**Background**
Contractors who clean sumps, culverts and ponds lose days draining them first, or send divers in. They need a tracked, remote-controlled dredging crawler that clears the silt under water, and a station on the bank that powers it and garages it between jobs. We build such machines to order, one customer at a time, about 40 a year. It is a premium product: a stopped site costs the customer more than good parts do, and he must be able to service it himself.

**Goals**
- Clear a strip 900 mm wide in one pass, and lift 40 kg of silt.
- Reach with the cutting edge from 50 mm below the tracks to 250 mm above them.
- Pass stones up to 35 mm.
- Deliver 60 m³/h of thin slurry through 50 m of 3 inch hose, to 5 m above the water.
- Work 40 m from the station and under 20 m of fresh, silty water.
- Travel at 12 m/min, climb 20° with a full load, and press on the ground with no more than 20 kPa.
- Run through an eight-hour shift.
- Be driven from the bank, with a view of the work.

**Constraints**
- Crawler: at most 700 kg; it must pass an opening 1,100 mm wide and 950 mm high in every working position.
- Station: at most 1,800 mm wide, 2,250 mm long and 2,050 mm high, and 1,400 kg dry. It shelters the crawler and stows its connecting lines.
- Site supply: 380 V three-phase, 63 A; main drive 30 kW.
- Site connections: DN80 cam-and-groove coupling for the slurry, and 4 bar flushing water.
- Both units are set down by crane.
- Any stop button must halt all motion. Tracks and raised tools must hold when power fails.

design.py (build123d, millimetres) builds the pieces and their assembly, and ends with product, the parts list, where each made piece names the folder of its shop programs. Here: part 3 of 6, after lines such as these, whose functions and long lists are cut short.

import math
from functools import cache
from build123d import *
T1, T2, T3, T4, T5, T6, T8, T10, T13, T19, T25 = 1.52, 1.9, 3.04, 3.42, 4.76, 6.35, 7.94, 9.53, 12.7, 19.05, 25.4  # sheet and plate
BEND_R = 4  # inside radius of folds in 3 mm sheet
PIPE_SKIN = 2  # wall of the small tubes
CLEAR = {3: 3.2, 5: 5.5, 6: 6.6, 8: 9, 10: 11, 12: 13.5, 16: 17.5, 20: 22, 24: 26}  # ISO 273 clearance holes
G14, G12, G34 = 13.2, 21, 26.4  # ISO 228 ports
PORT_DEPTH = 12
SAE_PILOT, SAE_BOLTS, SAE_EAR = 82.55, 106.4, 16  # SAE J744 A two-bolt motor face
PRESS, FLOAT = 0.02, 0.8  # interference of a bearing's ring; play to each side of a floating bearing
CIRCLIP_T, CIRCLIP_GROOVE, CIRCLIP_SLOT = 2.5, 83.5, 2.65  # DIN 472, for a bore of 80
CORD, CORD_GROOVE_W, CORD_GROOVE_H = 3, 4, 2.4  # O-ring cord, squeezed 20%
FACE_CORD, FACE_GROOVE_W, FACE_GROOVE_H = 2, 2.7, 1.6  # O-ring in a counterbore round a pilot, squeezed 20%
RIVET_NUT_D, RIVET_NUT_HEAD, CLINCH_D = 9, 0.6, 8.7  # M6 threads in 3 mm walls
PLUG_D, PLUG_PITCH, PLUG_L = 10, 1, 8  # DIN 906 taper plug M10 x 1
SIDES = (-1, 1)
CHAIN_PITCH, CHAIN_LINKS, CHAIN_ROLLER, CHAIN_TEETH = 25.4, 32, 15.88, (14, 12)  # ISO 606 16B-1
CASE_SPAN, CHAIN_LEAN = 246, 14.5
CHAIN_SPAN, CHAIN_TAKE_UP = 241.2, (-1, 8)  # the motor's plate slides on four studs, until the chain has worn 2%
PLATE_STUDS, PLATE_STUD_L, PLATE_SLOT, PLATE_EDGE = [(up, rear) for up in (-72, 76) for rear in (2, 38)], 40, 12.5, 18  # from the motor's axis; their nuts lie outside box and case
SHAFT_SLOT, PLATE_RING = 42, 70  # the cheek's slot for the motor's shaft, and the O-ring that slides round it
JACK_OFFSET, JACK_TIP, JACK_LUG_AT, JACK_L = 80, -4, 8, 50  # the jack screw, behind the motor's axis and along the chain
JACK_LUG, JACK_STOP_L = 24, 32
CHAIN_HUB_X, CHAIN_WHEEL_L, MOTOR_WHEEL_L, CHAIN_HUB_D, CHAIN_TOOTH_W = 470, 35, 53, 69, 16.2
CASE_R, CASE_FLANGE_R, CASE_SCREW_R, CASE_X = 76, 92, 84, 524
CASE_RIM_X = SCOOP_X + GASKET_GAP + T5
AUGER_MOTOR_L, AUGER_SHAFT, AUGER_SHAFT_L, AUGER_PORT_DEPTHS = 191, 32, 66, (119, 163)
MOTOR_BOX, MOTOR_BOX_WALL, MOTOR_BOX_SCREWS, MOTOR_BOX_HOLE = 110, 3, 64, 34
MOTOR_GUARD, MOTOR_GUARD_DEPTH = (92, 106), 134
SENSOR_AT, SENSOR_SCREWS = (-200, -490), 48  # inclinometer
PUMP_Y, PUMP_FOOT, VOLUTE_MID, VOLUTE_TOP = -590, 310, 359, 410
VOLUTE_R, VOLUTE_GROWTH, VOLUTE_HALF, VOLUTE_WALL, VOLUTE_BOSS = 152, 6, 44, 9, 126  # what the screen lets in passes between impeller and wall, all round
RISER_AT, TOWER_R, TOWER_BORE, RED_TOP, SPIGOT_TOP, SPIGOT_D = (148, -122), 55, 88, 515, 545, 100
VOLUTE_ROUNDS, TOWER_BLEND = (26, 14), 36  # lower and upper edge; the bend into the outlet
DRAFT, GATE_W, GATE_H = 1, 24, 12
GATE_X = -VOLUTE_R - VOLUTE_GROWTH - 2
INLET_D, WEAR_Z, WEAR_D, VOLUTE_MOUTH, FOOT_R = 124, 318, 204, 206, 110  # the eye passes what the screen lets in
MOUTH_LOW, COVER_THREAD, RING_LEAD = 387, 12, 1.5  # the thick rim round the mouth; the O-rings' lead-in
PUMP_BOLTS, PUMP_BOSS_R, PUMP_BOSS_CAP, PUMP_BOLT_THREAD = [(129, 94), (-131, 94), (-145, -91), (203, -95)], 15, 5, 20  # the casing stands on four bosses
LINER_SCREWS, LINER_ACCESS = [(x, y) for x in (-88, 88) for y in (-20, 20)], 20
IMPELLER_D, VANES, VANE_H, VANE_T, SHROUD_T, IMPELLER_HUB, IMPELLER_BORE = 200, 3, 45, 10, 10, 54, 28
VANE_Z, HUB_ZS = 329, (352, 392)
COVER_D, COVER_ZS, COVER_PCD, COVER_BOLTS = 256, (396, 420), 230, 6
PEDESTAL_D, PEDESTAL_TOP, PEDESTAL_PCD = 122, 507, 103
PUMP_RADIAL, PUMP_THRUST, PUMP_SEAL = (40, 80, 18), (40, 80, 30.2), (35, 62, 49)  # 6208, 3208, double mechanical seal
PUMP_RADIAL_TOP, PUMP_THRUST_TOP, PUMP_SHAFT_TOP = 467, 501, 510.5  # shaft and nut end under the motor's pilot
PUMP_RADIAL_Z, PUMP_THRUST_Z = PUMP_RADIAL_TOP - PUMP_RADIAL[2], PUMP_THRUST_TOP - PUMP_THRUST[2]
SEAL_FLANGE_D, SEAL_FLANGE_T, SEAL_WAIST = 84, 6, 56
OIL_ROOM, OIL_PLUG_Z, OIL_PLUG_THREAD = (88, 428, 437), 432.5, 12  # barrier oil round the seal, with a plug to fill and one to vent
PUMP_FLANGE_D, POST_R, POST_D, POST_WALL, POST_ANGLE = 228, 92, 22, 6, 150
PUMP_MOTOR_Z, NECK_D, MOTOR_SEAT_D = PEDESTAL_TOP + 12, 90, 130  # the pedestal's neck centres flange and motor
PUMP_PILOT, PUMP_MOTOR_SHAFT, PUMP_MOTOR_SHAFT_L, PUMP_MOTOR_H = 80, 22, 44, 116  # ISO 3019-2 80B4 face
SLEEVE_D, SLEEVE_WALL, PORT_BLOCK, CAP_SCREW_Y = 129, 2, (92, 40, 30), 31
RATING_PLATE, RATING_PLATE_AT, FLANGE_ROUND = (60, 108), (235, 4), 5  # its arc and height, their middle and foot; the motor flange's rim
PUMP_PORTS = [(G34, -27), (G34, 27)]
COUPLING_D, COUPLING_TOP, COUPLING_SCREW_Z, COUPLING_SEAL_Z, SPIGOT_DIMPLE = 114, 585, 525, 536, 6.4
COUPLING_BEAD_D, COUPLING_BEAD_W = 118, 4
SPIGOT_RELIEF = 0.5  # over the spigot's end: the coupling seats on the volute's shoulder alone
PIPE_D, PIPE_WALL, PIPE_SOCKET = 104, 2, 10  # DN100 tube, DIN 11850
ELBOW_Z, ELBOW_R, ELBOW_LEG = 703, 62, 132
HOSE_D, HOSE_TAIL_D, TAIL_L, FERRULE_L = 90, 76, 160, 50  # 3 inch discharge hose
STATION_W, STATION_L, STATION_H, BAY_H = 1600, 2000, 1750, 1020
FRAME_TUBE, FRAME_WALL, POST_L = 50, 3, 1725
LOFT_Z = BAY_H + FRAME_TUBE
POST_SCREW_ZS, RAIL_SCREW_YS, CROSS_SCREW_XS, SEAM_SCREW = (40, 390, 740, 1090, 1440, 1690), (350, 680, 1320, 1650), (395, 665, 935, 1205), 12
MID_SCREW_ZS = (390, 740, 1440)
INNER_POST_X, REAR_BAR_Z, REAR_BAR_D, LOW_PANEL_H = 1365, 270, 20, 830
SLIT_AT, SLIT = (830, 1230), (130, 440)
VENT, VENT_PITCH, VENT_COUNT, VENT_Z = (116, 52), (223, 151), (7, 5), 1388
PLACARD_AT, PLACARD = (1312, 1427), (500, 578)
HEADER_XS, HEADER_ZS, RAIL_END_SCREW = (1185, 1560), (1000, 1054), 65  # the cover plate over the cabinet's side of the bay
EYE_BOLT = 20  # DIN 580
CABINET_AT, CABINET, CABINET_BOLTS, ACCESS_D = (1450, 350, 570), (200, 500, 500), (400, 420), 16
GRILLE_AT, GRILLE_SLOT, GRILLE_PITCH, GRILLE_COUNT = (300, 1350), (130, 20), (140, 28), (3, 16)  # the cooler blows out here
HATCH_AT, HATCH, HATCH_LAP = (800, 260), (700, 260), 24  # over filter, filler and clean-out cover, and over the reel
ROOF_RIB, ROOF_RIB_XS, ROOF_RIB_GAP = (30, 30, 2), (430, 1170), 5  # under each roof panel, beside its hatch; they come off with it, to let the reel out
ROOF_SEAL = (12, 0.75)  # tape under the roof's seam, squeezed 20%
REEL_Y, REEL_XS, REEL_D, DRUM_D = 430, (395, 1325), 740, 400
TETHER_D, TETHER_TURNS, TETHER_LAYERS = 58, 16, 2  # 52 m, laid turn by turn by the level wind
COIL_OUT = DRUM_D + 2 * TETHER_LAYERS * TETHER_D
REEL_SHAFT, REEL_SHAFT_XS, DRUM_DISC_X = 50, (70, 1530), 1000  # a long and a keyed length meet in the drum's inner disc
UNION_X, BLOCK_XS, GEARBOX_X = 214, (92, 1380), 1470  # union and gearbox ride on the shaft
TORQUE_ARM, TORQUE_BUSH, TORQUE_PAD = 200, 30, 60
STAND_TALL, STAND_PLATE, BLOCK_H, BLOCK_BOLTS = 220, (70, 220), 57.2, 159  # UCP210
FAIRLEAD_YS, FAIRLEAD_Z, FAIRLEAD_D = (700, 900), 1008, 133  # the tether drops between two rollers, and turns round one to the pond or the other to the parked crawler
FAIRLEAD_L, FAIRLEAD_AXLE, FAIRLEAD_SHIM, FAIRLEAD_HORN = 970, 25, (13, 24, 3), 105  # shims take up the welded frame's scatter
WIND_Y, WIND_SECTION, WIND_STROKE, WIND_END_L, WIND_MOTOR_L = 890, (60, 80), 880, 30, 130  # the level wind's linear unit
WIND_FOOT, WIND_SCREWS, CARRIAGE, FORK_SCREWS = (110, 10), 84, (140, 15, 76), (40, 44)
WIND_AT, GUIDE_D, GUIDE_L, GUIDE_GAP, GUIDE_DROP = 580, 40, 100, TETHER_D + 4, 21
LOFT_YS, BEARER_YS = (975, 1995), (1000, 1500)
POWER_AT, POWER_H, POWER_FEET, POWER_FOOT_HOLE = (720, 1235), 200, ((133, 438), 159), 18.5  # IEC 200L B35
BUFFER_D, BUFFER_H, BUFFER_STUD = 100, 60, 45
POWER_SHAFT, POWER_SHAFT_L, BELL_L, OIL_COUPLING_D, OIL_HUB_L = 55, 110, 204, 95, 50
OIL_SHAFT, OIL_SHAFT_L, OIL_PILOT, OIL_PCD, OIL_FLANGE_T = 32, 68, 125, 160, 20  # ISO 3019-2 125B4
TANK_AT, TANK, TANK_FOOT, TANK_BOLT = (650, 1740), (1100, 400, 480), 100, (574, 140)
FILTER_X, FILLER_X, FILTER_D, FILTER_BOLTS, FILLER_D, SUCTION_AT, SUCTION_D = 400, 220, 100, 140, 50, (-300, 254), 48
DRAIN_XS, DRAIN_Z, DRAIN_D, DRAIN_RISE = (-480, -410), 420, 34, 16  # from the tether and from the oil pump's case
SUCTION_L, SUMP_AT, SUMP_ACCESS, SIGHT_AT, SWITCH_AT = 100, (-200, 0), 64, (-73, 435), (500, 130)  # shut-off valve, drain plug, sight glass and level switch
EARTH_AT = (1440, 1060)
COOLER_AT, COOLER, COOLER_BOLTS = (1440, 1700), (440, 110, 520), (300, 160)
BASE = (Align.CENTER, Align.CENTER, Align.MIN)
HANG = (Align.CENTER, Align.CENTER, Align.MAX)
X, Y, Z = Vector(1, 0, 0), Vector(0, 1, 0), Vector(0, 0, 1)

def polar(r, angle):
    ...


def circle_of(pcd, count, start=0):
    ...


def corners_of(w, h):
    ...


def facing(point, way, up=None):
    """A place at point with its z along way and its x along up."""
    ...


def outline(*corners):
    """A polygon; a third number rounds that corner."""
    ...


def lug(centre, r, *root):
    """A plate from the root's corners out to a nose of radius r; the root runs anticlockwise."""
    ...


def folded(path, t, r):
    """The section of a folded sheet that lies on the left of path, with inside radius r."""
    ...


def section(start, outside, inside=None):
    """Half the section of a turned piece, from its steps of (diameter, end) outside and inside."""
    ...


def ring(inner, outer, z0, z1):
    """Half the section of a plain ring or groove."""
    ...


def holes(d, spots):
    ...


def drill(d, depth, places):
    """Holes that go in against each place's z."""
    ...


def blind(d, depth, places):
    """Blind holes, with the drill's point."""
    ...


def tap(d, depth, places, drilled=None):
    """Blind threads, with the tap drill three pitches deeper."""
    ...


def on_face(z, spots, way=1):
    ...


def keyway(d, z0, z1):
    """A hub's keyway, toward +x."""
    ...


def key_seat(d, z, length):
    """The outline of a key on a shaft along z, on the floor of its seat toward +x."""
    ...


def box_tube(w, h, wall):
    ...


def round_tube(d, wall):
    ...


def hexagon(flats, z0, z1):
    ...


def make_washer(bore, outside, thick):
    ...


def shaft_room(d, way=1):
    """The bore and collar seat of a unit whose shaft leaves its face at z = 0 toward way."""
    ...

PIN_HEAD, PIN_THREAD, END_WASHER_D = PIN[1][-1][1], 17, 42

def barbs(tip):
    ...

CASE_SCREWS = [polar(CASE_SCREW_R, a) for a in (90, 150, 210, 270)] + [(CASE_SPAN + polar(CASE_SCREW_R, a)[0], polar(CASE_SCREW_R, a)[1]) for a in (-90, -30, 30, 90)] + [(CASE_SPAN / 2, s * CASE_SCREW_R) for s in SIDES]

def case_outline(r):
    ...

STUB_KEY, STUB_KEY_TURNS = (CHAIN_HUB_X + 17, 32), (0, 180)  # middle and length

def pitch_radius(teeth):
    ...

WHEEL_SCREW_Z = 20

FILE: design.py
def make_chain_wheel(teeth, bore, length, gap_angle, set_screw=False):  # hub from z = 0
    r = pitch_radius(teeth)
    with BuildPart() as wheel:
        with BuildSketch(Plane.XY.offset(length - CHAIN_TOOTH_W)):
            Circle(r + 5.5)
            with PolarLocations(r, teeth, gap_angle):
                add(lug((0, 0), 0.51 * CHAIN_ROLLER, (10.5, -15), (10.5, 15)), mode=Mode.SUBTRACT)
        extrude(amount=CHAIN_TOOTH_W)
        Cylinder(CHAIN_HUB_D / 2, length, align=BASE)
        Hole(bore / 2 + 0.01)
        keyway(bore, 0, length)
        if set_screw:
            drill(8, CHAIN_HUB_D / 2, [facing((0, CHAIN_HUB_D / 2, WHEEL_SCREW_Z), Y)])
        else:
            with Locations(Rot(0, 0, STUB_KEY_TURNS[1])):
                keyway(bore, 0, length)
    return wheel.part


def make_case_flange():
    with BuildPart() as flange:
        with BuildSketch():
            add(case_outline(CASE_FLANGE_R))
            add(case_outline(CASE_R - T3), mode=Mode.SUBTRACT)
            holes(CLEAR[6], CASE_SCREWS)
        extrude(amount=T5)
    return flange.part


def make_case_gasket():
    with BuildPart() as gasket:
        with BuildSketch():
            add(case_outline(CASE_FLANGE_R))
            add(case_outline(CASE_R - T3), mode=Mode.SUBTRACT)
            holes(CLEAR[6], CASE_SCREWS)
        extrude(amount=T1)
    return gasket.part


def make_case_rim():  # half of the wall
    with BuildPart() as rim:
        with BuildSketch():
            add(case_outline(CASE_R))
            add(case_outline(CASE_R - T3), mode=Mode.SUBTRACT)
            Rectangle(CASE_SPAN, 3 * CASE_R, mode=Mode.INTERSECT)
        extrude(amount=CASE_X - T5 - CASE_RIM_X)
    return rim.part


def make_case_face():
    with BuildPart() as face:
        extrude(case_outline(CASE_R), T5)
        drill(PLUG_D, T5, [Pos(CHAIN_SPAN, 0, T5)])  # the grease goes in here
    return face.part


JACK = Rot(0, 0, CHAIN_LEAN) * Pos(0, JACK_OFFSET)  # on the motor's plate; its x runs up the jack screw
PILOT_SEAT = (SAE_PILOT + 0.05, 6.5)
MOTOR_EARS = circle_of(SAE_BOLTS, 2, -45)


def motor_plate_blank():
    """A square under the motor's box, a tab over and under it for the studs, and an ear for the jack; x is up and y rearward."""
    half, top = MOTOR_BOX / 2 + 3, PLATE_STUDS[-1][0] + PLATE_EDGE
    low, front = PLATE_STUDS[0][0] - CHAIN_TAKE_UP[1] - PLATE_EDGE, PLATE_STUDS[0][1] - PLATE_EDGE
    ear = [(JACK * Pos(along, out)).position for along, out in ((JACK_LUG_AT + T19 + 3, JACK_LUG / 2 + 3), (JACK_LUG_AT - 4, JACK_LUG / 2 + 3), (JACK_LUG_AT - 4, -JACK_LUG / 2))]
    with BuildSketch() as face:
        add(outline(
            (-half, -half, 8), (half, -half, 8), (half, front - 14, 8), (top, front, 12), (top, half, 24), *[(p.X, p.Y, 3) for p in ear],
            (-24, half, 8), (low, half, 12), (low, front, 12), (-half, front, 6),
        ))
        holes(SHAFT_SLOT, [(0, 0)])
        holes(12, MOTOR_EARS)
        with Locations(polar(-sum(CHAIN_TAKE_UP) / 2, CHAIN_LEAN)), Locations(*PLATE_STUDS):
            SlotCenterToCenter(CHAIN_TAKE_UP[1] - CHAIN_TAKE_UP[0], PLATE_SLOT, rotation=CHAIN_LEAN, mode=Mode.SUBTRACT)
    return face.sketch


def make_motor_plate():  # the motor is bolted to its face at z = 0, and each face has an O-ring
    with BuildPart() as plate:
        extrude(motor_plate_blank(), T13)
        drill(*PILOT_SEAT, [facing((0, 0, 0), -Z)])
        drill(SAE_PILOT + 2 * FACE_GROOVE_W, FACE_GROOVE_H, [facing((0, 0, 0), -Z)])
        revolve(ring(PLATE_RING - CORD_GROOVE_W, PLATE_RING + CORD_GROOVE_W, T13 - CORD_GROOVE_H, T13), Axis.Z, mode=Mode.SUBTRACT)
    return plate.part


def make_jack_lug():
    with BuildPart() as block:
        with BuildSketch():
            Rectangle(JACK_LUG, JACK_LUG)
            holes(10, [(0, 0)])
        extrude(amount=T19)
    return block.part


def make_jack_stop():  # stands on the cheek along x; the jack screw bears on its end
    with BuildPart() as stop:
        extrude(outline((-JACK_STOP_L, 0), (0, 0), (0, T13 + JACK_LUG - 2, 3), (-14, T13 + JACK_LUG - 2, 6), (-JACK_STOP_L, 8, 6)), T13)
    return stop.part


def make_motor_guard():
    with BuildPart() as guard:
        with BuildSketch():
            RectangleRounded(*MOTOR_GUARD, 4)
        extrude(amount=T3)
    return guard.part


def make_motor_box():
    with BuildPart() as box:
        extrude(box_tube(MOTOR_BOX, MOTOR_BOX, MOTOR_BOX_WALL), -AUGER_MOTOR_L)
        drill(MOTOR_BOX_HOLE, MOTOR_BOX_WALL, [facing((MOTOR_BOX / 2, 0, -depth), X) for depth in AUGER_PORT_DEPTHS])
    return box.part


def make_motor_box_end():
    with BuildPart() as end:
        with BuildSketch():
            RectangleRounded(MOTOR_BOX + 6, MOTOR_BOX + 6, 8)
            holes(CLEAR[8], corners_of(MOTOR_BOX_SCREWS, MOTOR_BOX_SCREWS))
        extrude(amount=T6)
    return end.part


def make_inclinometer():
    with BuildPart() as sensor:
        Box(SENSOR_SCREWS + 14, 40, 6, align=BASE)
        Box(32, 40, 26, align=BASE)
        with Locations(facing((0, 20, 15), Y)):
            Cylinder(7, 12, align=BASE)
        drill(CLEAR[6], 6, on_face(6, circle_of(SENSOR_SCREWS, 2)))
    return sensor.part

# ================================================================ pump
def scroll(inset, half):
    """The casing's outside, or the room inside it: three growing arcs and a straight throat, drafted from the parting."""
    r, g = VOLUTE_R - inset, VOLUTE_GROWTH
    back, belly = -g - r - 2 * g, 2 * RISER_AT[1] + g + r + 2 * g
    with BuildPart() as body:
        with BuildSketch(Plane.XY.offset(VOLUTE_MID)) as plan:
            with BuildLine():
                cutwater = (math.sqrt(r * r - belly * belly), belly)
                RadiusArc(cutwater, (0, r), -r)
                RadiusArc((0, r), (-r - g, -g), -r - g)
                RadiusArc((-r - g, -g), (g, back), -r - 2 * g)
                Polyline((g, back), (RISER_AT[0], back), (RISER_AT[0], belly), cutwater)
            make_face()
            fillet(plan.vertices().sort_by_distance((*cutwater, 0))[0], 6)
        extrude(amount=half, both=True, taper=DRAFT)
        for level, radius in zip((0, -1), VOLUTE_ROUNDS):
            fillet([e for e in body.edges().group_by(Axis.Z)[level] if abs(e.center().X - RISER_AT[0]) > 3], radius - inset)
    return body.part


def tower(r, low, top, blend, taper=DRAFT):
    """The upright outlet, or its bore."""
    lean = math.tan(math.radians(DRAFT))
    with BuildPart() as body:
        with BuildSketch(Plane.XZ.shift_origin((RISER_AT[0], 0, 0)).offset(-RISER_AT[1])):
            add(outline((0, low), (r - lean * (VOLUTE_MID - low), low, blend), (r, VOLUTE_MID), (r - math.tan(math.radians(taper)) * (top - VOLUTE_MID), top), (0, top)))
        revolve(axis=Axis((*RISER_AT, 0), Z))
    return body.part


def drafted(r, z0, z1):
    """A round boss of radius r at z1, growing toward z0 by the draft."""
    with BuildSketch(Plane.XZ) as half:
        Polygon((0, z0), (r + abs(z1 - z0) * math.tan(math.radians(DRAFT)), z0), (r, z1), (0, z1), align=None)
    return half.sketch


def gate_pad(runner=0):
    """Where the iron runs in; the pad is milled flat."""
    with BuildPart() as pad:
        with BuildSketch(Plane.YZ.offset(GATE_X - runner)):
            with Locations((-VOLUTE_GROWTH, VOLUTE_MID)):
                Trapezoid(GATE_W, GATE_H, 85, align=(Align.CENTER, Align.MIN))
        extrude(amount=runner + 7)
    return pad.part


PUMP_BOSS_ROOTS = [*[Vector(spot).normalized() * (FOOT_R - 10) for spot in PUMP_BOLTS[:3]], Vector(PUMP_BOLTS[3]) - X * 2 * PUMP_BOSS_R]


def volute_outside(stock=0):
    with BuildPart() as body:
        add(gate_pad())
        add(scroll(0, VOLUTE_HALF))
        add(tower(TOWER_R, VOLUTE_MID - VOLUTE_HALF - 2, SPIGOT_TOP + stock, TOWER_BLEND))
        revolve(drafted(VOLUTE_BOSS - 2, VOLUTE_MID, VOLUTE_TOP + stock), Axis.Z)
        revolve(drafted(FOOT_R, VOLUTE_MID, PUMP_FOOT - stock), Axis.Z)
        with BuildSketch(Plane.XY.offset(VOLUTE_MID)) as bosses:
            for spot, root in zip(PUMP_BOLTS, PUMP_BOSS_ROOTS):
                SlotCenterPoint((Vector(spot) + root) / 2, spot, 2 * PUMP_BOSS_R)
        extrude(amount=PUMP_FOOT - stock - VOLUTE_MID, taper=DRAFT)
        extrude(bosses.sketch, PUMP_BOSS_CAP, taper=30)
    return body.part


def volute_room(top=SPIGOT_TOP):
    with BuildPart() as room:
        add(scroll(VOLUTE_WALL, VOLUTE_HALF - VOLUTE_WALL))
        with Locations((0, 0, MOUTH_LOW)):  # leaves iron round the cover's blind threads
            Cone(VOLUTE_BOSS - 4, VOLUTE_BOSS + 6, 10, align=BASE, mode=Mode.SUBTRACT)
        add(tower(TOWER_BORE / 2 + 2, VOLUTE_MID - VOLUTE_HALF + VOLUTE_WALL - 2, top, TOWER_BLEND - VOLUTE_WALL, 2 * DRAFT))
    return room.part


COUPLING_SCREWS = [facing((*polar(1, a), 0), (*polar(1, a), 0)) * Pos(0, 0, -1) for a in (0, 90, 180, 270)]  # radial ways round the riser


def make_volute():  # ductile iron, behind a liner that is changed when worn
    with BuildPart() as volute:
        add(volute_outside())
        add(volute_room(), mode=Mode.SUBTRACT)
        drill(VOLUTE_MOUTH, VOLUTE_TOP - WEAR_Z, [Pos(0, 0, VOLUTE_TOP)])
        drill(INLET_D, WEAR_Z - PUMP_FOOT, [Pos(0, 0, WEAR_Z)])
        drill(CLEAR[8], WEAR_Z - PUMP_FOOT, on_face(WEAR_Z, LINER_SCREWS))
        tap(10, PUMP_BOLT_THREAD, on_face(PUMP_FOOT, PUMP_BOLTS, -1))
        tap(8, COVER_THREAD, on_face(VOLUTE_TOP, circle_of(COVER_PCD, COVER_BOLTS)))
        with BuildSketch(Plane.XY.offset(RED_TOP)):  # spigot for the coupling
            with Locations(RISER_AT):
                add(round_tube(SPIGOT_D + 20, 10))
        extrude(amount=SPIGOT_TOP - RED_TOP, mode=Mode.SUBTRACT)
        rims = [e for e in volute.edges().filter_by(GeomType.CIRCLE) if (round(2 * e.radius), round(e.arc_center.Z)) in ((VOLUTE_MOUTH, VOLUTE_TOP), (SPIGOT_D, SPIGOT_TOP))]
        chamfer(rims, RING_LEAD)
        blind(SPIGOT_DIMPLE, 3.5, [Pos(*RISER_AT, COUPLING_SCREW_Z) * way * Pos(0, 0, SPIGOT_D / 2) for way in COUPLING_SCREWS])  # for the tips of the coupling's screws
    return volute.part


def make_wear_plate():
    with BuildPart() as plate:
        with BuildSketch():
            Circle(WEAR_D / 2)
            holes(INLET_D, [(0, 0)])
            holes(8, LINER_SCREWS)
        extrude(amount=T10)
    return plate.part


SHROUD_Z = VANE_Z + VANE_H


def impeller_casting(stock=0):
    with BuildPart() as wheel:
        revolve(drafted(IMPELLER_D / 2 - 0.2, SHROUD_Z, SHROUD_Z + SHROUD_T), Axis.Z)
        revolve(drafted(IMPELLER_HUB / 2, SHROUD_Z, HUB_ZS[1] + stock), Axis.Z)
        revolve(drafted(IMPELLER_HUB / 2, SHROUD_Z, HUB_ZS[0] - stock), Axis.Z)
        with BuildSketch(Plane.XY.offset(SHROUD_Z)):  # vanes swept back, for turning anticlockwise
            with BuildLine(mode=Mode.PRIVATE) as sweep_line:
                ThreePointArc(polar(42, 0), polar(67, -55), polar(IMPELLER_D / 2 - 8, -100))
            with PolarLocations(0, VANES):
                SlotArc(sweep_line.edge(), VANE_T + 1)
        extrude(amount=-VANE_H - stock, taper=DRAFT)
        under = wheel.faces().filter_by(Plane.XY).sort_by(SortBy.AREA)[-2:].sort_by(Axis.Z)[0]
        fillet([edge for root in under.inner_wires() for edge in root.edges()], 2)
    return wheel.part


def make_impeller():  # cast steel, machined soft and then hardened right through
    with BuildPart() as wheel:
        add(impeller_casting())
        drill(IMPELLER_BORE, HUB_ZS[1] - HUB_ZS[0], [Pos(0, 0, HUB_ZS[1])])
        keyway(IMPELLER_BORE, *HUB_ZS)
    return wheel.part


PUMP_SHAFT = (
    HUB_ZS[0] + 1,
    [(IMPELLER_BORE - 0.02, HUB_ZS[1] + 0.5), (PUMP_SEAL[0] - 0.03, PUMP_RADIAL_Z + 0.5), (PUMP_RADIAL[0] + PRESS, PUMP_RADIAL_TOP), (47, PUMP_THRUST_Z), (PUMP_THRUST[0] + PRESS, PUMP_SHAFT_TOP)],
)
PUMP_RELIEF = (PUMP_THRUST[0] - 2.4, PUMP_THRUST_TOP - 3, PUMP_THRUST_TOP + 1)
PUMP_KEY, PUMP_THREAD, PUMP_SOCKET, PUMP_SPLINE = (sum(HUB_ZS) / 2, 28), 22, 42, 33
PUMP_SOCKET_D, PUMP_SEAT, NECK_TOP = PUMP_MOTOR_SHAFT + 0.05, PUMP_PILOT + 0.03, PUMP_MOTOR_Z - 0.1
PUMP_COVER = (COVER_ZS[0], [(VOLUTE_MOUTH - 0.1, VOLUTE_TOP), (COVER_D, COVER_ZS[1])], [(PUMP_SEAL[1], COVER_ZS[1])])
COVER_GROOVE = (VOLUTE_MOUTH - 2 * CORD_GROOVE_H, COVER_ZS[0] + 4, COVER_ZS[0] + 4 + CORD_GROOVE_W)
PEDESTAL = (
    COVER_ZS[1],
    [(PEDESTAL_D, PEDESTAL_TOP), (NECK_D, NECK_TOP)],
    [
        (SEAL_FLANGE_D + 2 * FACE_GROOVE_W, COVER_ZS[1] + FACE_GROOVE_H), (SEAL_FLANGE_D + 0.1, COVER_ZS[1] + SEAL_FLANGE_T),
        (PUMP_RADIAL[1], PUMP_RADIAL_TOP + FLOAT), (71, PUMP_THRUST_Z),  # the radial bearing floats
        (PUMP_THRUST[1] - PRESS, PUMP_THRUST_TOP + 1), (PUMP_SEAT, PUMP_MOTOR_Z - FACE_GROOVE_H), (PUMP_PILOT + 2 * FACE_GROOVE_W, NECK_TOP),
    ],
)
PEDESTAL_GROOVE = (CIRCLIP_GROOVE, PUMP_RADIAL_Z - FLOAT - CIRCLIP_SLOT, PUMP_RADIAL_Z - FLOAT)
NECK_GROOVE = (CIRCLIP_GROOVE, PUMP_THRUST_TOP, PUMP_THRUST_TOP + CIRCLIP_SLOT)
OIL_PLUGS, OIL_WAY = [facing(way * PEDESTAL_D / 2 + Z * OIL_PLUG_Z, way) for way in (X, Y)], (PEDESTAL_D - PUMP_RADIAL[1]) / 2
PEDESTAL_SCREWS, POST_SPOTS = circle_of(PEDESTAL_PCD, 4, 45), circle_of(2 * POST_R, 2, POST_ANGLE)
PILOT_L = 7


def make_impeller_washer():
    return make_washer(CLEAR[10], END_WASHER_D, T8)


def make_pump_shaft():
    with BuildPart() as shaft:
        revolve(section(*PUMP_SHAFT), Axis.Z)
        revolve(ring(PUMP_RELIEF[0], PUMP_THRUST[0] + 1, *PUMP_RELIEF[1:]), Axis.Z, mode=Mode.SUBTRACT)
        drill(PUMP_SOCKET_D, PUMP_SOCKET, [Pos(0, 0, PUMP_SHAFT_TOP)])
        keyway(PUMP_MOTOR_SHAFT, PUMP_SHAFT_TOP - PUMP_SPLINE, PUMP_SHAFT_TOP)
        extrude(key_seat(IMPELLER_BORE, *PUMP_KEY), 10, mode=Mode.SUBTRACT)
        tap(10, PUMP_THREAD, [facing((0, 0, PUMP_SHAFT[0]), -Z)])
    return shaft.part


def make_pump_cover():
    with BuildPart() as cover:
        revolve(section(*PUMP_COVER), Axis.Z)
        revolve(ring(COVER_GROOVE[0], VOLUTE_MOUTH, *COVER_GROOVE[1:]), Axis.Z, mode=Mode.SUBTRACT)
        drill(CLEAR[8], COVER_ZS[1] - VOLUTE_TOP, on_face(COVER_ZS[1], circle_of(COVER_PCD, COVER_BOLTS)))
        tap(8, COVER_THREAD, on_face(COVER_ZS[1], POST_SPOTS + PEDESTAL_SCREWS))
    return cover.part


def make_pedestal():
    with BuildPart() as pedestal:
        revolve(section(*PEDESTAL), Axis.Z)
        for groove in (OIL_ROOM, PEDESTAL_GROOVE, NECK_GROOVE):
            revolve(ring(PUMP_RADIAL[1] - 1, *groove), Axis.Z, mode=Mode.SUBTRACT)
        drill(PLUG_D, OIL_PLUG_THREAD, OIL_PLUGS)
        drill(PLUG_D - PLUG_PITCH, OIL_WAY, OIL_PLUGS)
        drill(CLEAR[8], PEDESTAL_TOP - COVER_ZS[1], on_face(PEDESTAL_TOP, PEDESTAL_SCREWS))
    return pedestal.part


def motor_flange_blank():
    with BuildSketch() as face:
        Circle(PUMP_FLANGE_D / 2)
        holes(NECK_D + 0.3, [(0, 0)])
        holes(CLEAR[8], PEDESTAL_SCREWS + POST_SPOTS)
    return face.sketch


def make_motor_flange():
    with BuildPart() as flange:
        extrude(motor_flange_blank(), T13)
        fillet(flange.edges().filter_by(GeomType.CIRCLE).group_by(SortBy.RADIUS)[-1], FLANGE_ROUND)
        drill(MOTOR_SEAT_D, PEDESTAL_TOP + T13 - PUMP_MOTOR_Z, [Pos(0, 0, T13)])
    return flange.part


def make_flange_post():
    with BuildPart() as post:
        extrude(round_tube(POST_D, POST_WALL), PEDESTAL_TOP - COVER_ZS[1])
    return post.part


PUMP_PORT_PLACES = [facing((x, 0, PUMP_MOTOR_H + PORT_BLOCK[2]), Z, Y) for _, x in PUMP_PORTS]
PUMP_DRAIN_PLACE = facing((0, PORT_BLOCK[1] / 2, PUMP_MOTOR_H + PORT_BLOCK[2] - 12), Y)
CAP_SCREWS = [(s * 19, s * CAP_SCREW_Y) for s in SIDES]


def make_pump_motor():
    with BuildPart() as motor:
        revolve(section(0, [(120, 12), (84, PUMP_MOTOR_H)]), Axis.Z)
        Cylinder(PUMP_PILOT / 2, PILOT_L, align=HANG)
        with Locations((0, 0, PUMP_MOTOR_H)):
            Box(*PORT_BLOCK[:2], PORT_BLOCK[2], align=BASE)
        drill(CLEAR[8], 12, on_face(12, PEDESTAL_SCREWS))
        add(shaft_room(PUMP_MOTOR_SHAFT, -1), mode=Mode.SUBTRACT)
        drill(G34, PORT_DEPTH + 2, PUMP_PORT_PLACES)
        drill(6, 14, on_face(PUMP_MOTOR_H, CAP_SCREWS))
        drill(G14, PORT_DEPTH + 2, [PUMP_DRAIN_PLACE])
    return motor.part


def make_motor_sleeve():
    with BuildPart() as sleeve:
        extrude(round_tube(SLEEVE_D, SLEEVE_WALL), PUMP_MOTOR_H)
    return sleeve.part


def make_rating_plate():  # on the motor's sleeve
    with BuildPart() as plate:
        revolve(ring(SLEEVE_D, SLEEVE_D + 2 * T1, 0, RATING_PLATE[1]), Axis.Z, RATING_PLATE[0])
    return plate.part


def make_motor_cap():
    with BuildPart() as cap:
        with BuildSketch():
            Circle(SLEEVE_D / 2)
            RectangleRounded(PORT_BLOCK[0] + 3, PORT_BLOCK[1] + 3, 2, mode=Mode.SUBTRACT)
            holes(CLEAR[6], CAP_SCREWS)
        extrude(amount=T5)
    return cap.part


def make_seal_cartridge():  # its flange is clamped between cover and pedestal; oil goes in at its waist to the room between the faces
    body, end = PUMP_SEAL[1] - 0.05, COVER_ZS[0] + PUMP_SEAL[2]
    with BuildPart() as seat:
        revolve(section(COVER_ZS[0], [(body, COVER_ZS[1]), (SEAL_FLANGE_D, COVER_ZS[1] + SEAL_FLANGE_T), (SEAL_WAIST, end - SEAL_FLANGE_T), (PUMP_RADIAL[1] - 0.05, end)], [(PUMP_SEAL[0] + 10.1, end)]), Axis.Z)
        drill(6, SEAL_WAIST / 2, [plug * Pos(0, 0, (SEAL_WAIST - PEDESTAL_D) / 2) for plug in OIL_PLUGS])
    return seat.part


def make_seal_sleeve():  # clamped between impeller and bearing
    with BuildPart() as sleeve:
        revolve(ring(PUMP_SEAL[0], PUMP_SEAL[0] + 10, HUB_ZS[1], PUMP_RADIAL_Z), Axis.Z)
    return sleeve.part


RISER_COUPLING = (
    RED_TOP,
    [(COUPLING_BEAD_D, COUPLING_TOP)],
    [(SPIGOT_D + 0.1, SPIGOT_TOP + SPIGOT_RELIEF), (92, SPIGOT_TOP + 6), (PIPE_D - 2 * PIPE_WALL, COUPLING_TOP - PIPE_SOCKET), (PIPE_D + 0.2, COUPLING_TOP)],
)
COUPLING_GROOVE = (SPIGOT_D + 2 * CORD_GROOVE_H, COUPLING_SEAL_Z - CORD_GROOVE_W / 2, COUPLING_SEAL_Z + CORD_GROOVE_W / 2)
COUPLING_WAIST = (COUPLING_D, RED_TOP + COUPLING_BEAD_W, COUPLING_TOP - COUPLING_BEAD_W)
ELBOW_BEAD = 6
RISER_L = ELBOW_Z - ELBOW_R - ELBOW_BEAD - COUPLING_TOP + PIPE_SOCKET
HOSE_TAIL = (0, [(PIPE_D, 84), (PIPE_D + 8, 94), (HOSE_TAIL_D + 6, TAIL_L - FERRULE_L), (HOSE_TAIL_D, TAIL_L)], [(PIPE_D - 6, 70), (84, 86), (68, TAIL_L)])


def make_riser_coupling():
    with BuildPart() as coupling:
        revolve(section(*RISER_COUPLING), Axis.Z)
        revolve(ring(COUPLING_D, COUPLING_BEAD_D, *COUPLING_WAIST[1:]), Axis.Z, mode=Mode.SUBTRACT)
        revolve(ring(SPIGOT_D, *COUPLING_GROOVE), Axis.Z, mode=Mode.SUBTRACT)
        drill(6, 10, [Pos(0, 0, COUPLING_SCREW_Z) * way * Pos(0, 0, COUPLING_D / 2) for way in COUPLING_SCREWS])
    return coupling.part


def make_riser_pipe():
    with BuildPart() as pipe:
        extrude(round_tube(PIPE_D, PIPE_WALL), RISER_L)
    return pipe.part


def make_elbow():  # up from z = 0, then along +y, with a bead at each end
    with BuildPart() as elbow:
        revolve(round_tube(PIPE_D, PIPE_WALL + 1), Axis((0, ELBOW_R, 0), -X), 90)
        for y, length, d, wall in ((ELBOW_R, ELBOW_LEG - ELBOW_R, PIPE_D, 3), (ELBOW_LEG - 7, 7, PIPE_D + 8, 6)):
            with BuildSketch(Plane(facing((0, y, ELBOW_R), Y))):
                add(round_tube(d, wall))
            extrude(amount=length)
        extrude(round_tube(PIPE_D + 8, 7), -ELBOW_BEAD)
    return elbow.part


def make_hose_tail():
    with BuildPart() as tail:
        revolve(section(*HOSE_TAIL), Axis.Z)
        for d, *zs in barbs(TAIL_L):
            revolve(ring(d, HOSE_TAIL_D, *zs), Axis.Z, mode=Mode.SUBTRACT)
    return tail.part


# ================================================================ station frame and panels
HALF = FRAME_TUBE / 2
FRAME_SECTION = (FRAME_TUBE, FRAME_TUBE, FRAME_WALL)
SIDE_RAIL_L, CROSS_RAIL_L = STATION_L - 2 * FRAME_TUBE, STATION_W - 2 * FRAME_TUBE
SHORT_RAIL_L = (SIDE_RAIL_L - FRAME_TUBE) / 2
LOWER_POST_L, UPPER_POST_L = BAY_H - FRAME_TUBE, STATION_H - FRAME_TUBE - LOFT_Z
RAIL_ZS = (HALF, BAY_H + HALF, STATION_H - HALF)
PANEL_L = STATION_L / 2
RAIL_END_XS = (RAIL_END_SCREW, STATION_W - RAIL_END_SCREW)


def side_screws(low, high):
    """(y, z) of the screws in a front side panel that reaches from low to high."""
    spots = [(HALF, z) for z in POST_SCREW_ZS] + [(PANEL_L - SEAM_SCREW, z) for z in MID_SCREW_ZS] + [(y, z) for y in RAIL_SCREW_YS[:2] for z in RAIL_ZS]
    return [p for p in spots if low < p[1] < high]


END_SCREWS = [(x, z) for x in (HALF, STATION_W - HALF) for z in POST_SCREW_ZS if z > BAY_H] + [(x, z) for x in CROSS_SCREW_XS for z in RAIL_ZS[1:]] + [(x, RAIL_ZS[1]) for x in RAIL_END_XS]
HEADER_SCREWS = [(x, RAIL_ZS[1]) for x in (CROSS_SCREW_XS[-1], RAIL_END_XS[1])]
ROOF_SCREWS = [(x, y) for x in (HALF, STATION_W - HALF) for y in RAIL_SCREW_YS[:2]] + [(x, y) for x in CROSS_SCREW_XS for y in (HALF, PANEL_L - SEAM_SCREW)]
HATCH_SCREWS = corners_of(HATCH[0] - 200, HATCH[1] + HATCH_LAP)


def frame_member(length, along_x=(), along_y=()):
    """Square tube along z, drilled for rivet nuts at (across, z) in its +x face and in its +y face."""
    with BuildPart() as tube:
        extrude(box_tube(*FRAME_SECTION), length)
        places = [facing((HALF, y, z), X) for y, z in along_x] + [facing((x, HALF, z), Y) for x, z in along_y]
        if places:
            drill(RIVET_NUT_D, FRAME_WALL, places)
    return tube.part


def make_corner_post():
    return frame_member(POST_L, [(0, z) for z in POST_SCREW_ZS], [(0, z) for z in POST_SCREW_ZS if z > BAY_H])


def make_mirrored_post():
    return frame_member(POST_L, [(0, z) for z in POST_SCREW_ZS if z > BAY_H], [(0, z) for z in POST_SCREW_ZS])


def make_side_rail():
    return frame_member(SIDE_RAIL_L, [(0, y - FRAME_TUBE) for y in RAIL_SCREW_YS])


def make_roof_rail():
    spots = [(0, y - FRAME_TUBE) for y in RAIL_SCREW_YS]
    return frame_member(SIDE_RAIL_L, spots, spots)


def make_cross_rail():
    return frame_member(CROSS_RAIL_L, [(0, x - FRAME_TUBE) for x in CROSS_SCREW_XS + RAIL_END_XS])


def make_eaves_rail():
    spots = [(0, x - FRAME_TUBE) for x in CROSS_SCREW_XS]
    return frame_member(CROSS_RAIL_L, spots, spots)


def make_roof_bearer():  # under the roof's seam
    return frame_member(CROSS_RAIL_L, [(s * SEAM_SCREW, x - FRAME_TUBE) for s in SIDES for x in CROSS_SCREW_XS])


def make_roof_rib():
    with BuildPart() as rib:
        extrude(box_tube(*ROOF_RIB), SHORT_RAIL_L - 2 * ROOF_RIB_GAP)
    return rib.part


def make_roof_seal():
    with BuildPart() as tape:
        Box(CROSS_RAIL_L, *ROOF_SEAL, align=BASE)
    return tape.part


def make_cross_bearer():
    return frame_member(CROSS_RAIL_L)


def make_lower_post():
    return frame_member(LOWER_POST_L, [(s * SEAM_SCREW, z - FRAME_TUBE) for s in SIDES for z in MID_SCREW_ZS if z < BAY_H])


def make_upper_post():
    return frame_member(UPPER_POST_L, [(s * SEAM_SCREW, z - LOFT_Z) for s in SIDES for z in MID_SCREW_ZS if z > BAY_H])


def make_bay_post():
    return frame_member(LOWER_POST_L)


def make_short_rail():
    return frame_member(SHORT_RAIL_L)


def make_cabinet_rail():
    with BuildPart() as rail:
        add(frame_member(SHORT_RAIL_L))
        for d, way in ((CLEAR[8], -1), (ACCESS_D, 1)):  # the screws bear on the inner wall, and go in through the outer
            drill(d, FRAME_WALL + 1, [facing((way * HALF, 0, CABINET_AT[1] + s * CABINET_BOLTS[0] / 2 - FRAME_TUBE), way * X) for s in SIDES])
    return rail.part


def make_rear_bar():
    with BuildPart() as bar:
        extrude(round_tube(REAR_BAR_D, PIPE_SKIN), CROSS_RAIL_L)
    return bar.part


def make_post_cap():
    with BuildPart() as cap:
        with BuildSketch():
            RectangleRounded(FRAME_TUBE, FRAME_TUBE, 2 * FRAME_WALL)
            holes(EYE_BOLT, [(0, 0)])
        extrude(amount=T25)
    return cap.part


def side_panel(low, high, slit=False):
    with BuildPart() as panel:
        with BuildSketch():
            with Locations((4, low + 4)):
                Rectangle(PANEL_L - 5, high - low - 8, align=Align.MIN)
            holes(CLEAR[6], side_screws(low, high))
            if slit:
                with Locations(SLIT_AT):
                    RectangleRounded(*SLIT, 30, mode=Mode.SUBTRACT)
        extrude(amount=T2)
    return panel.part


def make_slit_panel():
    return side_panel(0, STATION_H, slit=True)


def make_tall_panel():
    return side_panel(0, STATION_H)


def make_upper_panel():
    with BuildPart() as panel:
        add(side_panel(BAY_H, STATION_H))
        with BuildSketch():
            with Locations(GRILLE_AT), GridLocations(*GRILLE_PITCH, *GRILLE_COUNT):
                SlotOverall(*GRILLE_SLOT)
        extrude(amount=T2, mode=Mode.SUBTRACT)
    return panel.part


def make_low_panel():
    return side_panel(0, LOW_PANEL_H)


def make_vent_panel():
    with BuildPart() as panel:
        with BuildSketch():
            with Locations((4, BAY_H)):
                Rectangle(STATION_W - 8, STATION_H - BAY_H - 4, align=Align.MIN)
            with Locations((STATION_W / 2, VENT_Z)), GridLocations(*VENT_PITCH, *VENT_COUNT):
                SlotOverall(*VENT, mode=Mode.SUBTRACT)
            holes(CLEAR[6], END_SCREWS)
        extrude(amount=T2)
    return panel.part


def make_placard():
    with BuildPart() as placard:
        with BuildSketch():
            RectangleRounded(*PLACARD, 4)
        extrude(amount=T1)
    return placard.part


def make_header_plate():
    with BuildPart() as plate:
        with BuildSketch():
            with Locations((HEADER_XS[0], HEADER_ZS[0])):
                RectangleRounded(HEADER_XS[1] - HEADER_XS[0], HEADER_ZS[1] - HEADER_ZS[0], 4, align=Align.MIN)
            holes(CLEAR[6], HEADER_SCREWS)
        extrude(amount=T3)
    return plate.part


def make_roof_panel():
    with BuildPart() as panel:
        with BuildSketch():
            with Locations((4, 4)):
                Rectangle(STATION_W - 8, PANEL_L - 5, align=Align.MIN)
            with Locations((0, 0), (STATION_W, 0)):
                RectangleRounded(2 * FRAME_TUBE + 8, 2 * FRAME_TUBE + 8, 4, mode=Mode.SUBTRACT)
            holes(CLEAR[6], ROOF_SCREWS)
            with Locations(HATCH_AT):
                RectangleRounded(*HATCH, 20, mode=Mode.SUBTRACT)
                holes(CLINCH_D, HATCH_SCREWS)
        extrude(amount=T2)
    return panel.part


def make_hatch():
    with BuildPart() as hatch:
        with BuildSketch():
            RectangleRounded(HATCH[0] + 2 * HATCH_LAP, HATCH[1] + 2 * HATCH_LAP, 20)
            holes(CLEAR[6], HATCH_SCREWS)
        extrude(amount=T2)
    return hatch.part


# ================================================================ reel and power unit
POWER_BOLTS = [(POWER_AT[0] + x, POWER_AT[1] + s * POWER_FEET[1]) for x in POWER_FEET[0] for s in SIDES]
TANK_BOLTS = [(TANK_AT[0] + x, TANK_AT[1] + y) for x, y in corners_of(2 * TANK_BOLT[0], 2 * TANK_BOLT[1])]
COOLER_SCREWS = [(COOLER_AT[0] + x, COOLER_AT[1] + y) for y, x in corners_of(*COOLER_BOLTS)]
STAND_BOLTS = circle_of(BLOCK_BOLTS, 2, 90)
STAND_SECTION = (FRAME_TUBE, 100, 4)
REEL_KEY = (GEARBOX_X, 80)
TORQUE_XS = [x + HALF + T19 + TORQUE_BUSH / 2 for x in BLOCK_XS]
ROTOR_X, ROTOR_D, ROTOR_FLAT, ROTOR_ANGLES = 321, 120, 56, (0, 120, 240)  # pressure, return and drain leave the union here
INLET_R, INLET_W, INLET_FROM, INLET_TO = (DRUM_D + TETHER_D) / 2, 52, -112, -148  # each hose runs onto the drum through a slot, so far round from its port
ROPE_AT, ROPE_LUG = (240, -75), 26  # radius and angle; the hole's height


def make_loft_deck():
    with BuildPart() as deck:
        with BuildSketch():
            with Locations((STATION_W / 2, sum(LOFT_YS) / 2)):
                RectangleRounded(CROSS_RAIL_L - 6, LOFT_YS[1] - LOFT_YS[0], 6)
            holes(CLEAR[16], POWER_BOLTS)
            holes(CLEAR[10], TANK_BOLTS + COOLER_SCREWS)
            holes(CLEAR[8], [EARTH_AT])
            holes(SUMP_ACCESS, [(TANK_AT[0] + SUMP_AT[0], TANK_AT[1] + SUMP_AT[1])])
        extrude(amount=T6)
    return deck.part


def make_tall_stand():
    with BuildPart() as stand:
        extrude(box_tube(*STAND_SECTION), STAND_TALL)
    return stand.part


def make_torque_pad():
    with BuildPart() as pad:
        with BuildSketch():
            RectangleRounded(TORQUE_PAD, TORQUE_PAD, 6)
            holes(16, [(0, 0)])
        extrude(amount=T19)
    return pad.part


def make_stand_plate():
    with BuildPart() as plate:
        with BuildSketch():
            RectangleRounded(*STAND_PLATE, 8)
            holes(16, STAND_BOLTS)
        extrude(amount=T19)
    return plate.part


FAIRLEAD_ENDS = [facing((0, 0, 0), -Z), Pos(0, 0, FAIRLEAD_L)]


def make_fairlead():
    with BuildPart() as roller:
        revolve(section(4, [(FAIRLEAD_D, FAIRLEAD_L - 4)], [(FAIRLEAD_AXLE + 0.1, 24), (FAIRLEAD_D - 6, FAIRLEAD_L - 24), (FAIRLEAD_AXLE + 0.1, FAIRLEAD_L - 4)]), Axis.Z)
    return roller.part


def make_fairlead_axle():
    with BuildPart() as axle:
        revolve(section(0, [(FAIRLEAD_AXLE, 24.1), (FAIRLEAD_AXLE + 5, FAIRLEAD_L - 24.1), (FAIRLEAD_AXLE, FAIRLEAD_L)]), Axis.Z)
        drill(12, 28, FAIRLEAD_ENDS)
    return axle.part


def make_fairlead_cheek():  # hangs on the side of a rail; its horn keeps the tether on the rollers
    front, rear, low = FAIRLEAD_YS[0] - FAIRLEAD_D / 2, FAIRLEAD_YS[1] + FAIRLEAD_D / 2, FAIRLEAD_Z - FAIRLEAD_HORN
    with BuildPart() as cheek:
        with BuildSketch():
            add(outline((front, LOFT_Z - 10, 4), (front, low, 60), (rear, low, 60), (rear, LOFT_Z - 10, 4)))
            holes(CLEAR[12], [(y, FAIRLEAD_Z) for y in FAIRLEAD_YS])
        extrude(amount=T6)
    return cheek.part


WIND_L = WIND_STROKE + CARRIAGE[0] + 2 * WIND_END_L
WIND_FEET, WIND_HOLES = circle_of(WIND_L - WIND_END_L, 2), circle_of(WIND_SCREWS, 2, 90)
WIND_LEAD = facing((30 - WIND_L / 2 - WIND_MOTOR_L, WIND_SECTION[0] / 2 + 12, 0), Y)
FORK_AT = facing((0, -WIND_SECTION[0] / 2 - CARRIAGE[1], 0), -Y, X)
GUIDE_SPOTS = [(s * (GUIDE_GAP + GUIDE_D) / 2, -GUIDE_DROP) for s in SIDES]


def wind_slider(play):
    """The section of the carriage's neck and runner, or of their way in the profile."""
    with BuildSketch(Plane.YZ) as face:
        Rectangle(30 + play, 50 + play)
        Rectangle(WIND_SECTION[0] / 2 + 2, 20 + play, align=(Align.MAX, Align.CENTER))
    return face.sketch


def make_level_wind():  # along x, with its carriage toward -y
    deep, h = WIND_SECTION
    with BuildPart() as unit:
        Box(WIND_L, deep, h)
        extrude(wind_slider(0.1), WIND_L / 2 - WIND_END_L, both=True, mode=Mode.SUBTRACT)
        with BuildSketch(Plane.XY.offset(-h / 2)):
            with Locations(*WIND_FEET):
                Rectangle(WIND_END_L, WIND_FOOT[0])
                holes(CLEAR[8], WIND_HOLES)
        extrude(amount=WIND_FOOT[1])
        with BuildSketch(Plane.YZ.offset(-WIND_L / 2)):  # motor
            RectangleRounded(deep, deep, 6)
        extrude(amount=-WIND_MOTOR_L)
        with Locations(WIND_LEAD):
            Cylinder(9, 12, align=HANG)
    return unit.part


def make_wind_carriage():
    length, t, h = CARRIAGE
    with BuildPart() as carriage:
        extrude(wind_slider(0), length / 2, both=True)
        with Locations(FORK_AT):
            Box(length, h, t - 1, align=HANG)
        drill(6, t - 1, [FORK_AT * spot for spot in on_face(0, corners_of(*FORK_SCREWS))])
    return carriage.part


def make_level_wind_pad():
    with BuildPart() as pad:
        with BuildSketch():
            RectangleRounded(WIND_END_L, WIND_FOOT[0], 4)
            holes(8, WIND_HOLES)
        extrude(amount=T19)
    return pad.part


def make_fork_plate():
    with BuildPart() as plate:
        with BuildSketch():
            RectangleRounded(CARRIAGE[0] - 2, CARRIAGE[2], 8)
            holes(CLEAR[6], corners_of(*FORK_SCREWS))
            holes(16, GUIDE_SPOTS)
        extrude(amount=T13)
    return plate.part


def make_guide_roller():
    with BuildPart() as roller:
        revolve(section(3, [(GUIDE_D, GUIDE_L + 3)], [(22.1, 20), (GUIDE_D - 6, GUIDE_L - 14), (22.1, GUIDE_L + 3)]), Axis.Z)
    return roller.part


def make_guide_stud():
    with BuildPart() as stud:
        revolve(section(-12, [(16, 0), (22, 20.1), (26, GUIDE_L - 14.1), (22, GUIDE_L + 3)]), Axis.Z)
        add(hexagon(8, GUIDE_L - 5, GUIDE_L + 3), mode=Mode.SUBTRACT)
    return stud.part


def make_reel_shaft():
    with BuildPart() as shaft:
        revolve(ring(0, REEL_SHAFT, REEL_SHAFT_XS[0], DRUM_DISC_X - 0.5), Axis.Z)
    return shaft.part


def make_reel_drive_end():
    with BuildPart() as shaft:
        revolve(ring(0, REEL_SHAFT, DRUM_DISC_X + 0.5, REEL_SHAFT_XS[1]), Axis.Z)
        extrude(key_seat(REEL_SHAFT, *REEL_KEY), 10, mode=Mode.SUBTRACT)
    return shaft.part


def make_drum_disc():
    with BuildPart() as disc:
        with BuildSketch():
            Circle(DRUM_D / 2 - T3 - 0.1)
            holes(REEL_SHAFT + 0.4, [(0, 0)])
            holes(100, circle_of(250, 6))
        extrude(amount=T13)
    return disc.part


def make_reel_flange():
    with BuildPart() as flange:
        with BuildSketch():
            Circle(REEL_D / 2)
            holes(REEL_SHAFT + 0.4, [(0, 0)])
        extrude(amount=T5)
    return flange.part


def make_slotted_flange():
    with BuildPart() as flange:
        add(make_reel_flange())
        with BuildSketch():
            with PolarLocations(0, len(ROTOR_ANGLES)):
                SlotArc(CenterArc((0, 0), INLET_R, INLET_TO, INLET_FROM - INLET_TO, mode=Mode.PRIVATE), INLET_W)
        extrude(amount=T5, mode=Mode.SUBTRACT)
    return flange.part


def make_rope_lug():  # the wire rope's inner end is shackled to it
    with BuildPart() as plate:
        with BuildSketch():
            add(lug((0, ROPE_LUG), 20, (-35, 0), (35, 0)))
            holes(14, [(0, ROPE_LUG)])
        extrude(amount=T10)
    return plate.part

def make_reel_drum():  # half a shell
    with BuildPart() as drum:
        with BuildSketch():
            add(round_tube(DRUM_D, T3))
            Rectangle(DRUM_D, DRUM_D, align=(Align.MIN, Align.CENTER), mode=Mode.INTERSECT)
        extrude(amount=REEL_XS[1] - REEL_XS[0])
    return drum.part


def make_tether_coil():
    width, r = REEL_XS[1] - REEL_XS[0], TETHER_D / 2
    with BuildPart() as coil:
        with BuildSketch(Plane.XZ):
            with Locations((DRUM_D / 2, 0)):
                Rectangle((COIL_OUT - DRUM_D) / 2 - r, width, align=Align.MIN)
            with Locations(*[(COIL_OUT / 2 - r, (k + 0.5) * width / TETHER_TURNS) for k in range(TETHER_TURNS)]):
                Circle(r - 0.5)
        revolve(axis=Axis.Z)
    return coil.part


def torque_arm(x):
    """Hangs from a unit that rides on the reel's shaft, which lies along x, and ends in a rubber bush."""
    with BuildPart() as arm:
        with BuildSketch(Plane.YZ.offset(x)):
            add(lug((0, -TORQUE_ARM), 30, (45, -48), (-45, -48)))
        extrude(amount=6, both=True)
        with Locations(facing((x, 0, -TORQUE_ARM), X)):
            Cylinder(22, TORQUE_BUSH)
            Cylinder(CLEAR[16] / 2, TORQUE_BUSH, mode=Mode.SUBTRACT)
    return arm.part


def make_pillow_block():
    with BuildPart() as block:
        with BuildSketch(Plane.XY.offset(-BLOCK_H)):
            RectangleRounded(60, 206, 18)
            holes(CLEAR[16], STAND_BOLTS)
        extrude(amount=21)
        with BuildSketch(Plane.YZ):
            Circle(BLOCK_H - 0.4)
            Polygon((-62, 10 - BLOCK_H), (62, 10 - BLOCK_H), (56, 0), (-56, 0), align=None)
            holes(62.6, [(0, 0)])
        extrude(amount=19, both=True)
        with Locations(facing((0, 0, 0), X)):
            Cylinder(36.1, 12.2, mode=Mode.SUBTRACT)
    return block.part


def make_pillow_ring():
    with BuildPart() as inner:
        revolve(section(-19, [(62.5, -6), (72, 6), (62.5, 32.6)], [(REEL_SHAFT + 0.02, 32.6)]), Axis.Z)
        drill(8, 12, [facing((31.25, 0, 26), X)])
    return inner.part


GEAR_LEAD = facing((0, 195, 130), -Y)


def make_reel_gearbox():
    with BuildPart() as gearbox:
        add(torque_arm(TORQUE_XS[1] - GEARBOX_X))
        with BuildSketch(Plane.YZ):
            with Locations((20, 0)):
                RectangleRounded(240, 210, 30)
            holes(70.1, [(0, 0)])
        extrude(amount=50, both=True)
        with Locations(facing((0, 0, 0), X)):
            Cylinder(50.1, 30.2, mode=Mode.SUBTRACT)
        with Locations(facing((0, 140, 30), Y)):  # slip clutch, and motor with brake and encoder
            Cylinder(48, 30, align=BASE)
            with Locations((0, 0, 30)):
                Cylinder(78, 270, align=BASE)
        with Locations((0, 240, 104)):
            Box(90, 90, 48, align=BASE)
    return gearbox.part


def make_gearbox_output():
    with BuildPart() as output:
        revolve(section(-58, [(70, -15), (100, 15), (70, 58)], [(REEL_SHAFT + 0.04, 58)]), Axis.Z)
        keyway(REEL_SHAFT, -58, 58)
    return output.part


UNION_L, UNION_D, UNION_SLEEVE = 164, 132, 84
UNION_PORTS = [(G34, facing((40, 80, 24), Y)), (G34, facing((14, 80, -24), Y)), (G12, facing((-12, 80, 24), Y))]  # pressure, return, drain
RING_LEAD_IN = facing((-58, -UNION_D / 2, 0), -Y)


def make_rotary_union():  # with the slip ring at its outer end
    with BuildPart() as union:
        add(torque_arm(TORQUE_XS[0] - UNION_X))
        with Locations((14, 40, 0)):
            Box(98, 80, 92)
        with Locations(facing((0, 0, 0), X)):
            Cylinder(UNION_D / 2, UNION_L)
            Cylinder(UNION_SLEEVE / 2 + 0.05, UNION_L, mode=Mode.SUBTRACT)
            Cylinder(UNION_SLEEVE / 2 + 6.1, 20.2, mode=Mode.SUBTRACT)
        for port, place in UNION_PORTS:
            drill(port, PORT_DEPTH + 2, [place])
    return union.part


ROTOR_HEAD = (UNION_L / 2 + 2, 2 * (ROTOR_X - UNION_X) - UNION_L / 2 - 2)
ROTOR_SCREW = facing((*polar(ROTOR_D / 2, 60), ROTOR_X - UNION_X), (*polar(1, 60), 0))
ROTOR_PORTS = [(port, facing((*polar(ROTOR_FLAT, a), ROTOR_X - UNION_X), (*polar(1, a), 0), (*polar(1, a - 90), 0))) for port, a in zip((G34, G34, G12), ROTOR_ANGLES)]


def make_union_rotor():  # a sleeve on the shaft; its head stands free between union and flange
    steps = [(UNION_SLEEVE, -10), (UNION_SLEEVE + 12, 10), (UNION_SLEEVE, ROTOR_HEAD[0]), (ROTOR_D, ROTOR_HEAD[1])]
    with BuildPart() as rotor:
        revolve(section(-UNION_L / 2, steps, [(REEL_SHAFT + 0.05, ROTOR_HEAD[1])]), Axis.Z)
        for port, place in ROTOR_PORTS:
            drill(42, 10, [place * Pos(0, 0, 10)])
            drill(port, PORT_DEPTH + 2, [place])
        drill(8, ROTOR_D / 2, [ROTOR_SCREW])
    return rotor.part


PUMP_FLANGE_BOLTS = circle_of(350, 4, 45)


def make_power_motor():  # flange at z = 0, feet toward -x
    with BuildPart() as motor:
        revolve(section(0, [(400, 20), (340, 600), (390, 760)]), Axis.Z)
        with Locations((0, 0, 70)), PolarLocations(180, 20, 9):
            Box(28, 6, 520, align=BASE)
        with Locations(*[(-POWER_H, s * POWER_FEET[1], sum(POWER_FEET[0]) / 2) for s in SIDES]):
            Box(24, 70, 370, align=(Align.MIN, Align.CENTER, Align.CENTER))
        with Locations(*[(-POWER_H, s * 118, sum(POWER_FEET[0]) / 2) for s in SIDES]):
            Box(100, 24, 240, align=(Align.MIN, Align.CENTER, Align.CENTER))
        with Locations((160, 0, 200)):
            Box(130, 190, 190, align=(Align.MIN, Align.CENTER, Align.CENTER))
        drill(POWER_FOOT_HOLE, 24, [facing((-POWER_H, s * POWER_FEET[1], z), -X) for z in POWER_FEET[0] for s in SIDES])
        drill(16, 20, on_face(0, PUMP_FLANGE_BOLTS, -1))
        add(shaft_room(POWER_SHAFT, -1), mode=Mode.SUBTRACT)
    return motor.part


OIL_PORT_Z, OIL_PUMP_BOLTS = -166, circle_of(OIL_PCD, 4, 45)
OIL_OUT, OIL_IN, OIL_DRAIN = facing((0, 80, OIL_PORT_Z), Y), facing((0, -110, OIL_PORT_Z), -Y), facing((70, 0, -42), X)
HUB_SCREW_AT = facing((0, OIL_COUPLING_D / 2, OIL_HUB_L / 2 - POWER_SHAFT_L), Y)


def make_bell_housing():  # from the motor's flange at z = 0
    floor = OIL_FLANGE_T - BELL_L
    with BuildPart() as bell:
        with BuildSketch(Plane.XZ):
            Polygon((142, 0), (199, 0), (199, -18), (150, -18), (100, -BELL_L), (OIL_PILOT / 2 + 0.03, -BELL_L), (OIL_PILOT / 2 + 0.03, floor), (96, floor), align=None)
        revolve(axis=Axis.Z)
        drill(CLEAR[16], 18, on_face(0, PUMP_FLANGE_BOLTS))
        drill(12, OIL_FLANGE_T, on_face(floor, OIL_PUMP_BOLTS))
    return bell.part


def make_jaw_coupling():  # two hubs and their spider, placed from the motor's flange
    motor_end, pump_end = -POWER_SHAFT_L, OIL_SHAFT_L - BELL_L
    low, high = pump_end - OIL_HUB_L, motor_end + OIL_HUB_L
    with BuildPart() as coupling:
        revolve(section(low, [(OIL_COUPLING_D, pump_end), (OIL_COUPLING_D - 4, motor_end), (OIL_COUPLING_D, high)], [(OIL_SHAFT + 0.03, pump_end), (46, motor_end), (POWER_SHAFT + 0.03, high)]), Axis.Z)
        keyway(OIL_SHAFT, low, pump_end)
        keyway(POWER_SHAFT, motor_end, high)
        drill(8, OIL_COUPLING_D / 2, [HUB_SCREW_AT])
    return coupling.part


def make_oil_pump():  # face at z = 0, body below it
    with BuildPart() as pump:
        with BuildSketch():
            RectangleRounded(146, 146, 16)
            holes(CLEAR[12], OIL_PUMP_BOLTS)
        extrude(amount=-OIL_FLANGE_T)
        Cylinder(OIL_PILOT / 2, 9, align=BASE)
        Cylinder(66, 230, align=HANG)
        with Locations((0, 0, OIL_PORT_Z)):
            Box(84, 160, 90)
        with Locations((60, 0, -130)):  # pressure and flow regulator, with the relief valve
            Box(60, 70, 130, align=(Align.MIN, Align.CENTER, Align.CENTER))
        with Locations(OIL_IN):
            Cylinder(SUCTION_D / 2 + 4, 40, align=HANG)
        with Locations(OIL_DRAIN):
            Cylinder(18, 12, align=HANG)
        drill(G34, PORT_DEPTH + 2, [OIL_OUT])
        drill(G12, PORT_DEPTH + 2, [OIL_DRAIN])
        add(shaft_room(OIL_SHAFT), mode=Mode.SUBTRACT)
    return pump.part


def make_rubber_mount():
    with BuildPart() as mount:
        Cylinder(BUFFER_D / 2, BUFFER_H, align=BASE)
        with Locations((0, 0, BUFFER_H / 2)):
            Cylinder(8, BUFFER_H + 2 * BUFFER_STUD)
    return mount.part


TANK_PATH = [(-TANK[1] / 2, TANK[2] / 2 - T3), (-TANK[1] / 2, -TANK[2] / 2), (TANK[1] / 2 - T3, -TANK[2] / 2)]
DRAIN_PLACES = [facing((x, -TANK[1] / 2, DRAIN_Z - TANK[2] / 2), -Y) for x in DRAIN_XS]
BOSS_PLACES = [  # for drain plug, sight glass and level switch
    facing((*SUMP_AT, -TANK[2] / 2), -Z), facing((SIGHT_AT[0], TANK[1] / 2, SIGHT_AT[1] - TANK[2] / 2), Y), Pos(*SWITCH_AT, TANK[2] / 2),
]


def tank_half():
    """Floor and front, or turned over, top and back."""
    with BuildPart() as half:
        with BuildSketch(Plane.YZ):
            add(folded(TANK_PATH, T3, BEND_R))
        extrude(amount=TANK[0] / 2 - T3, both=True)
    return half.part
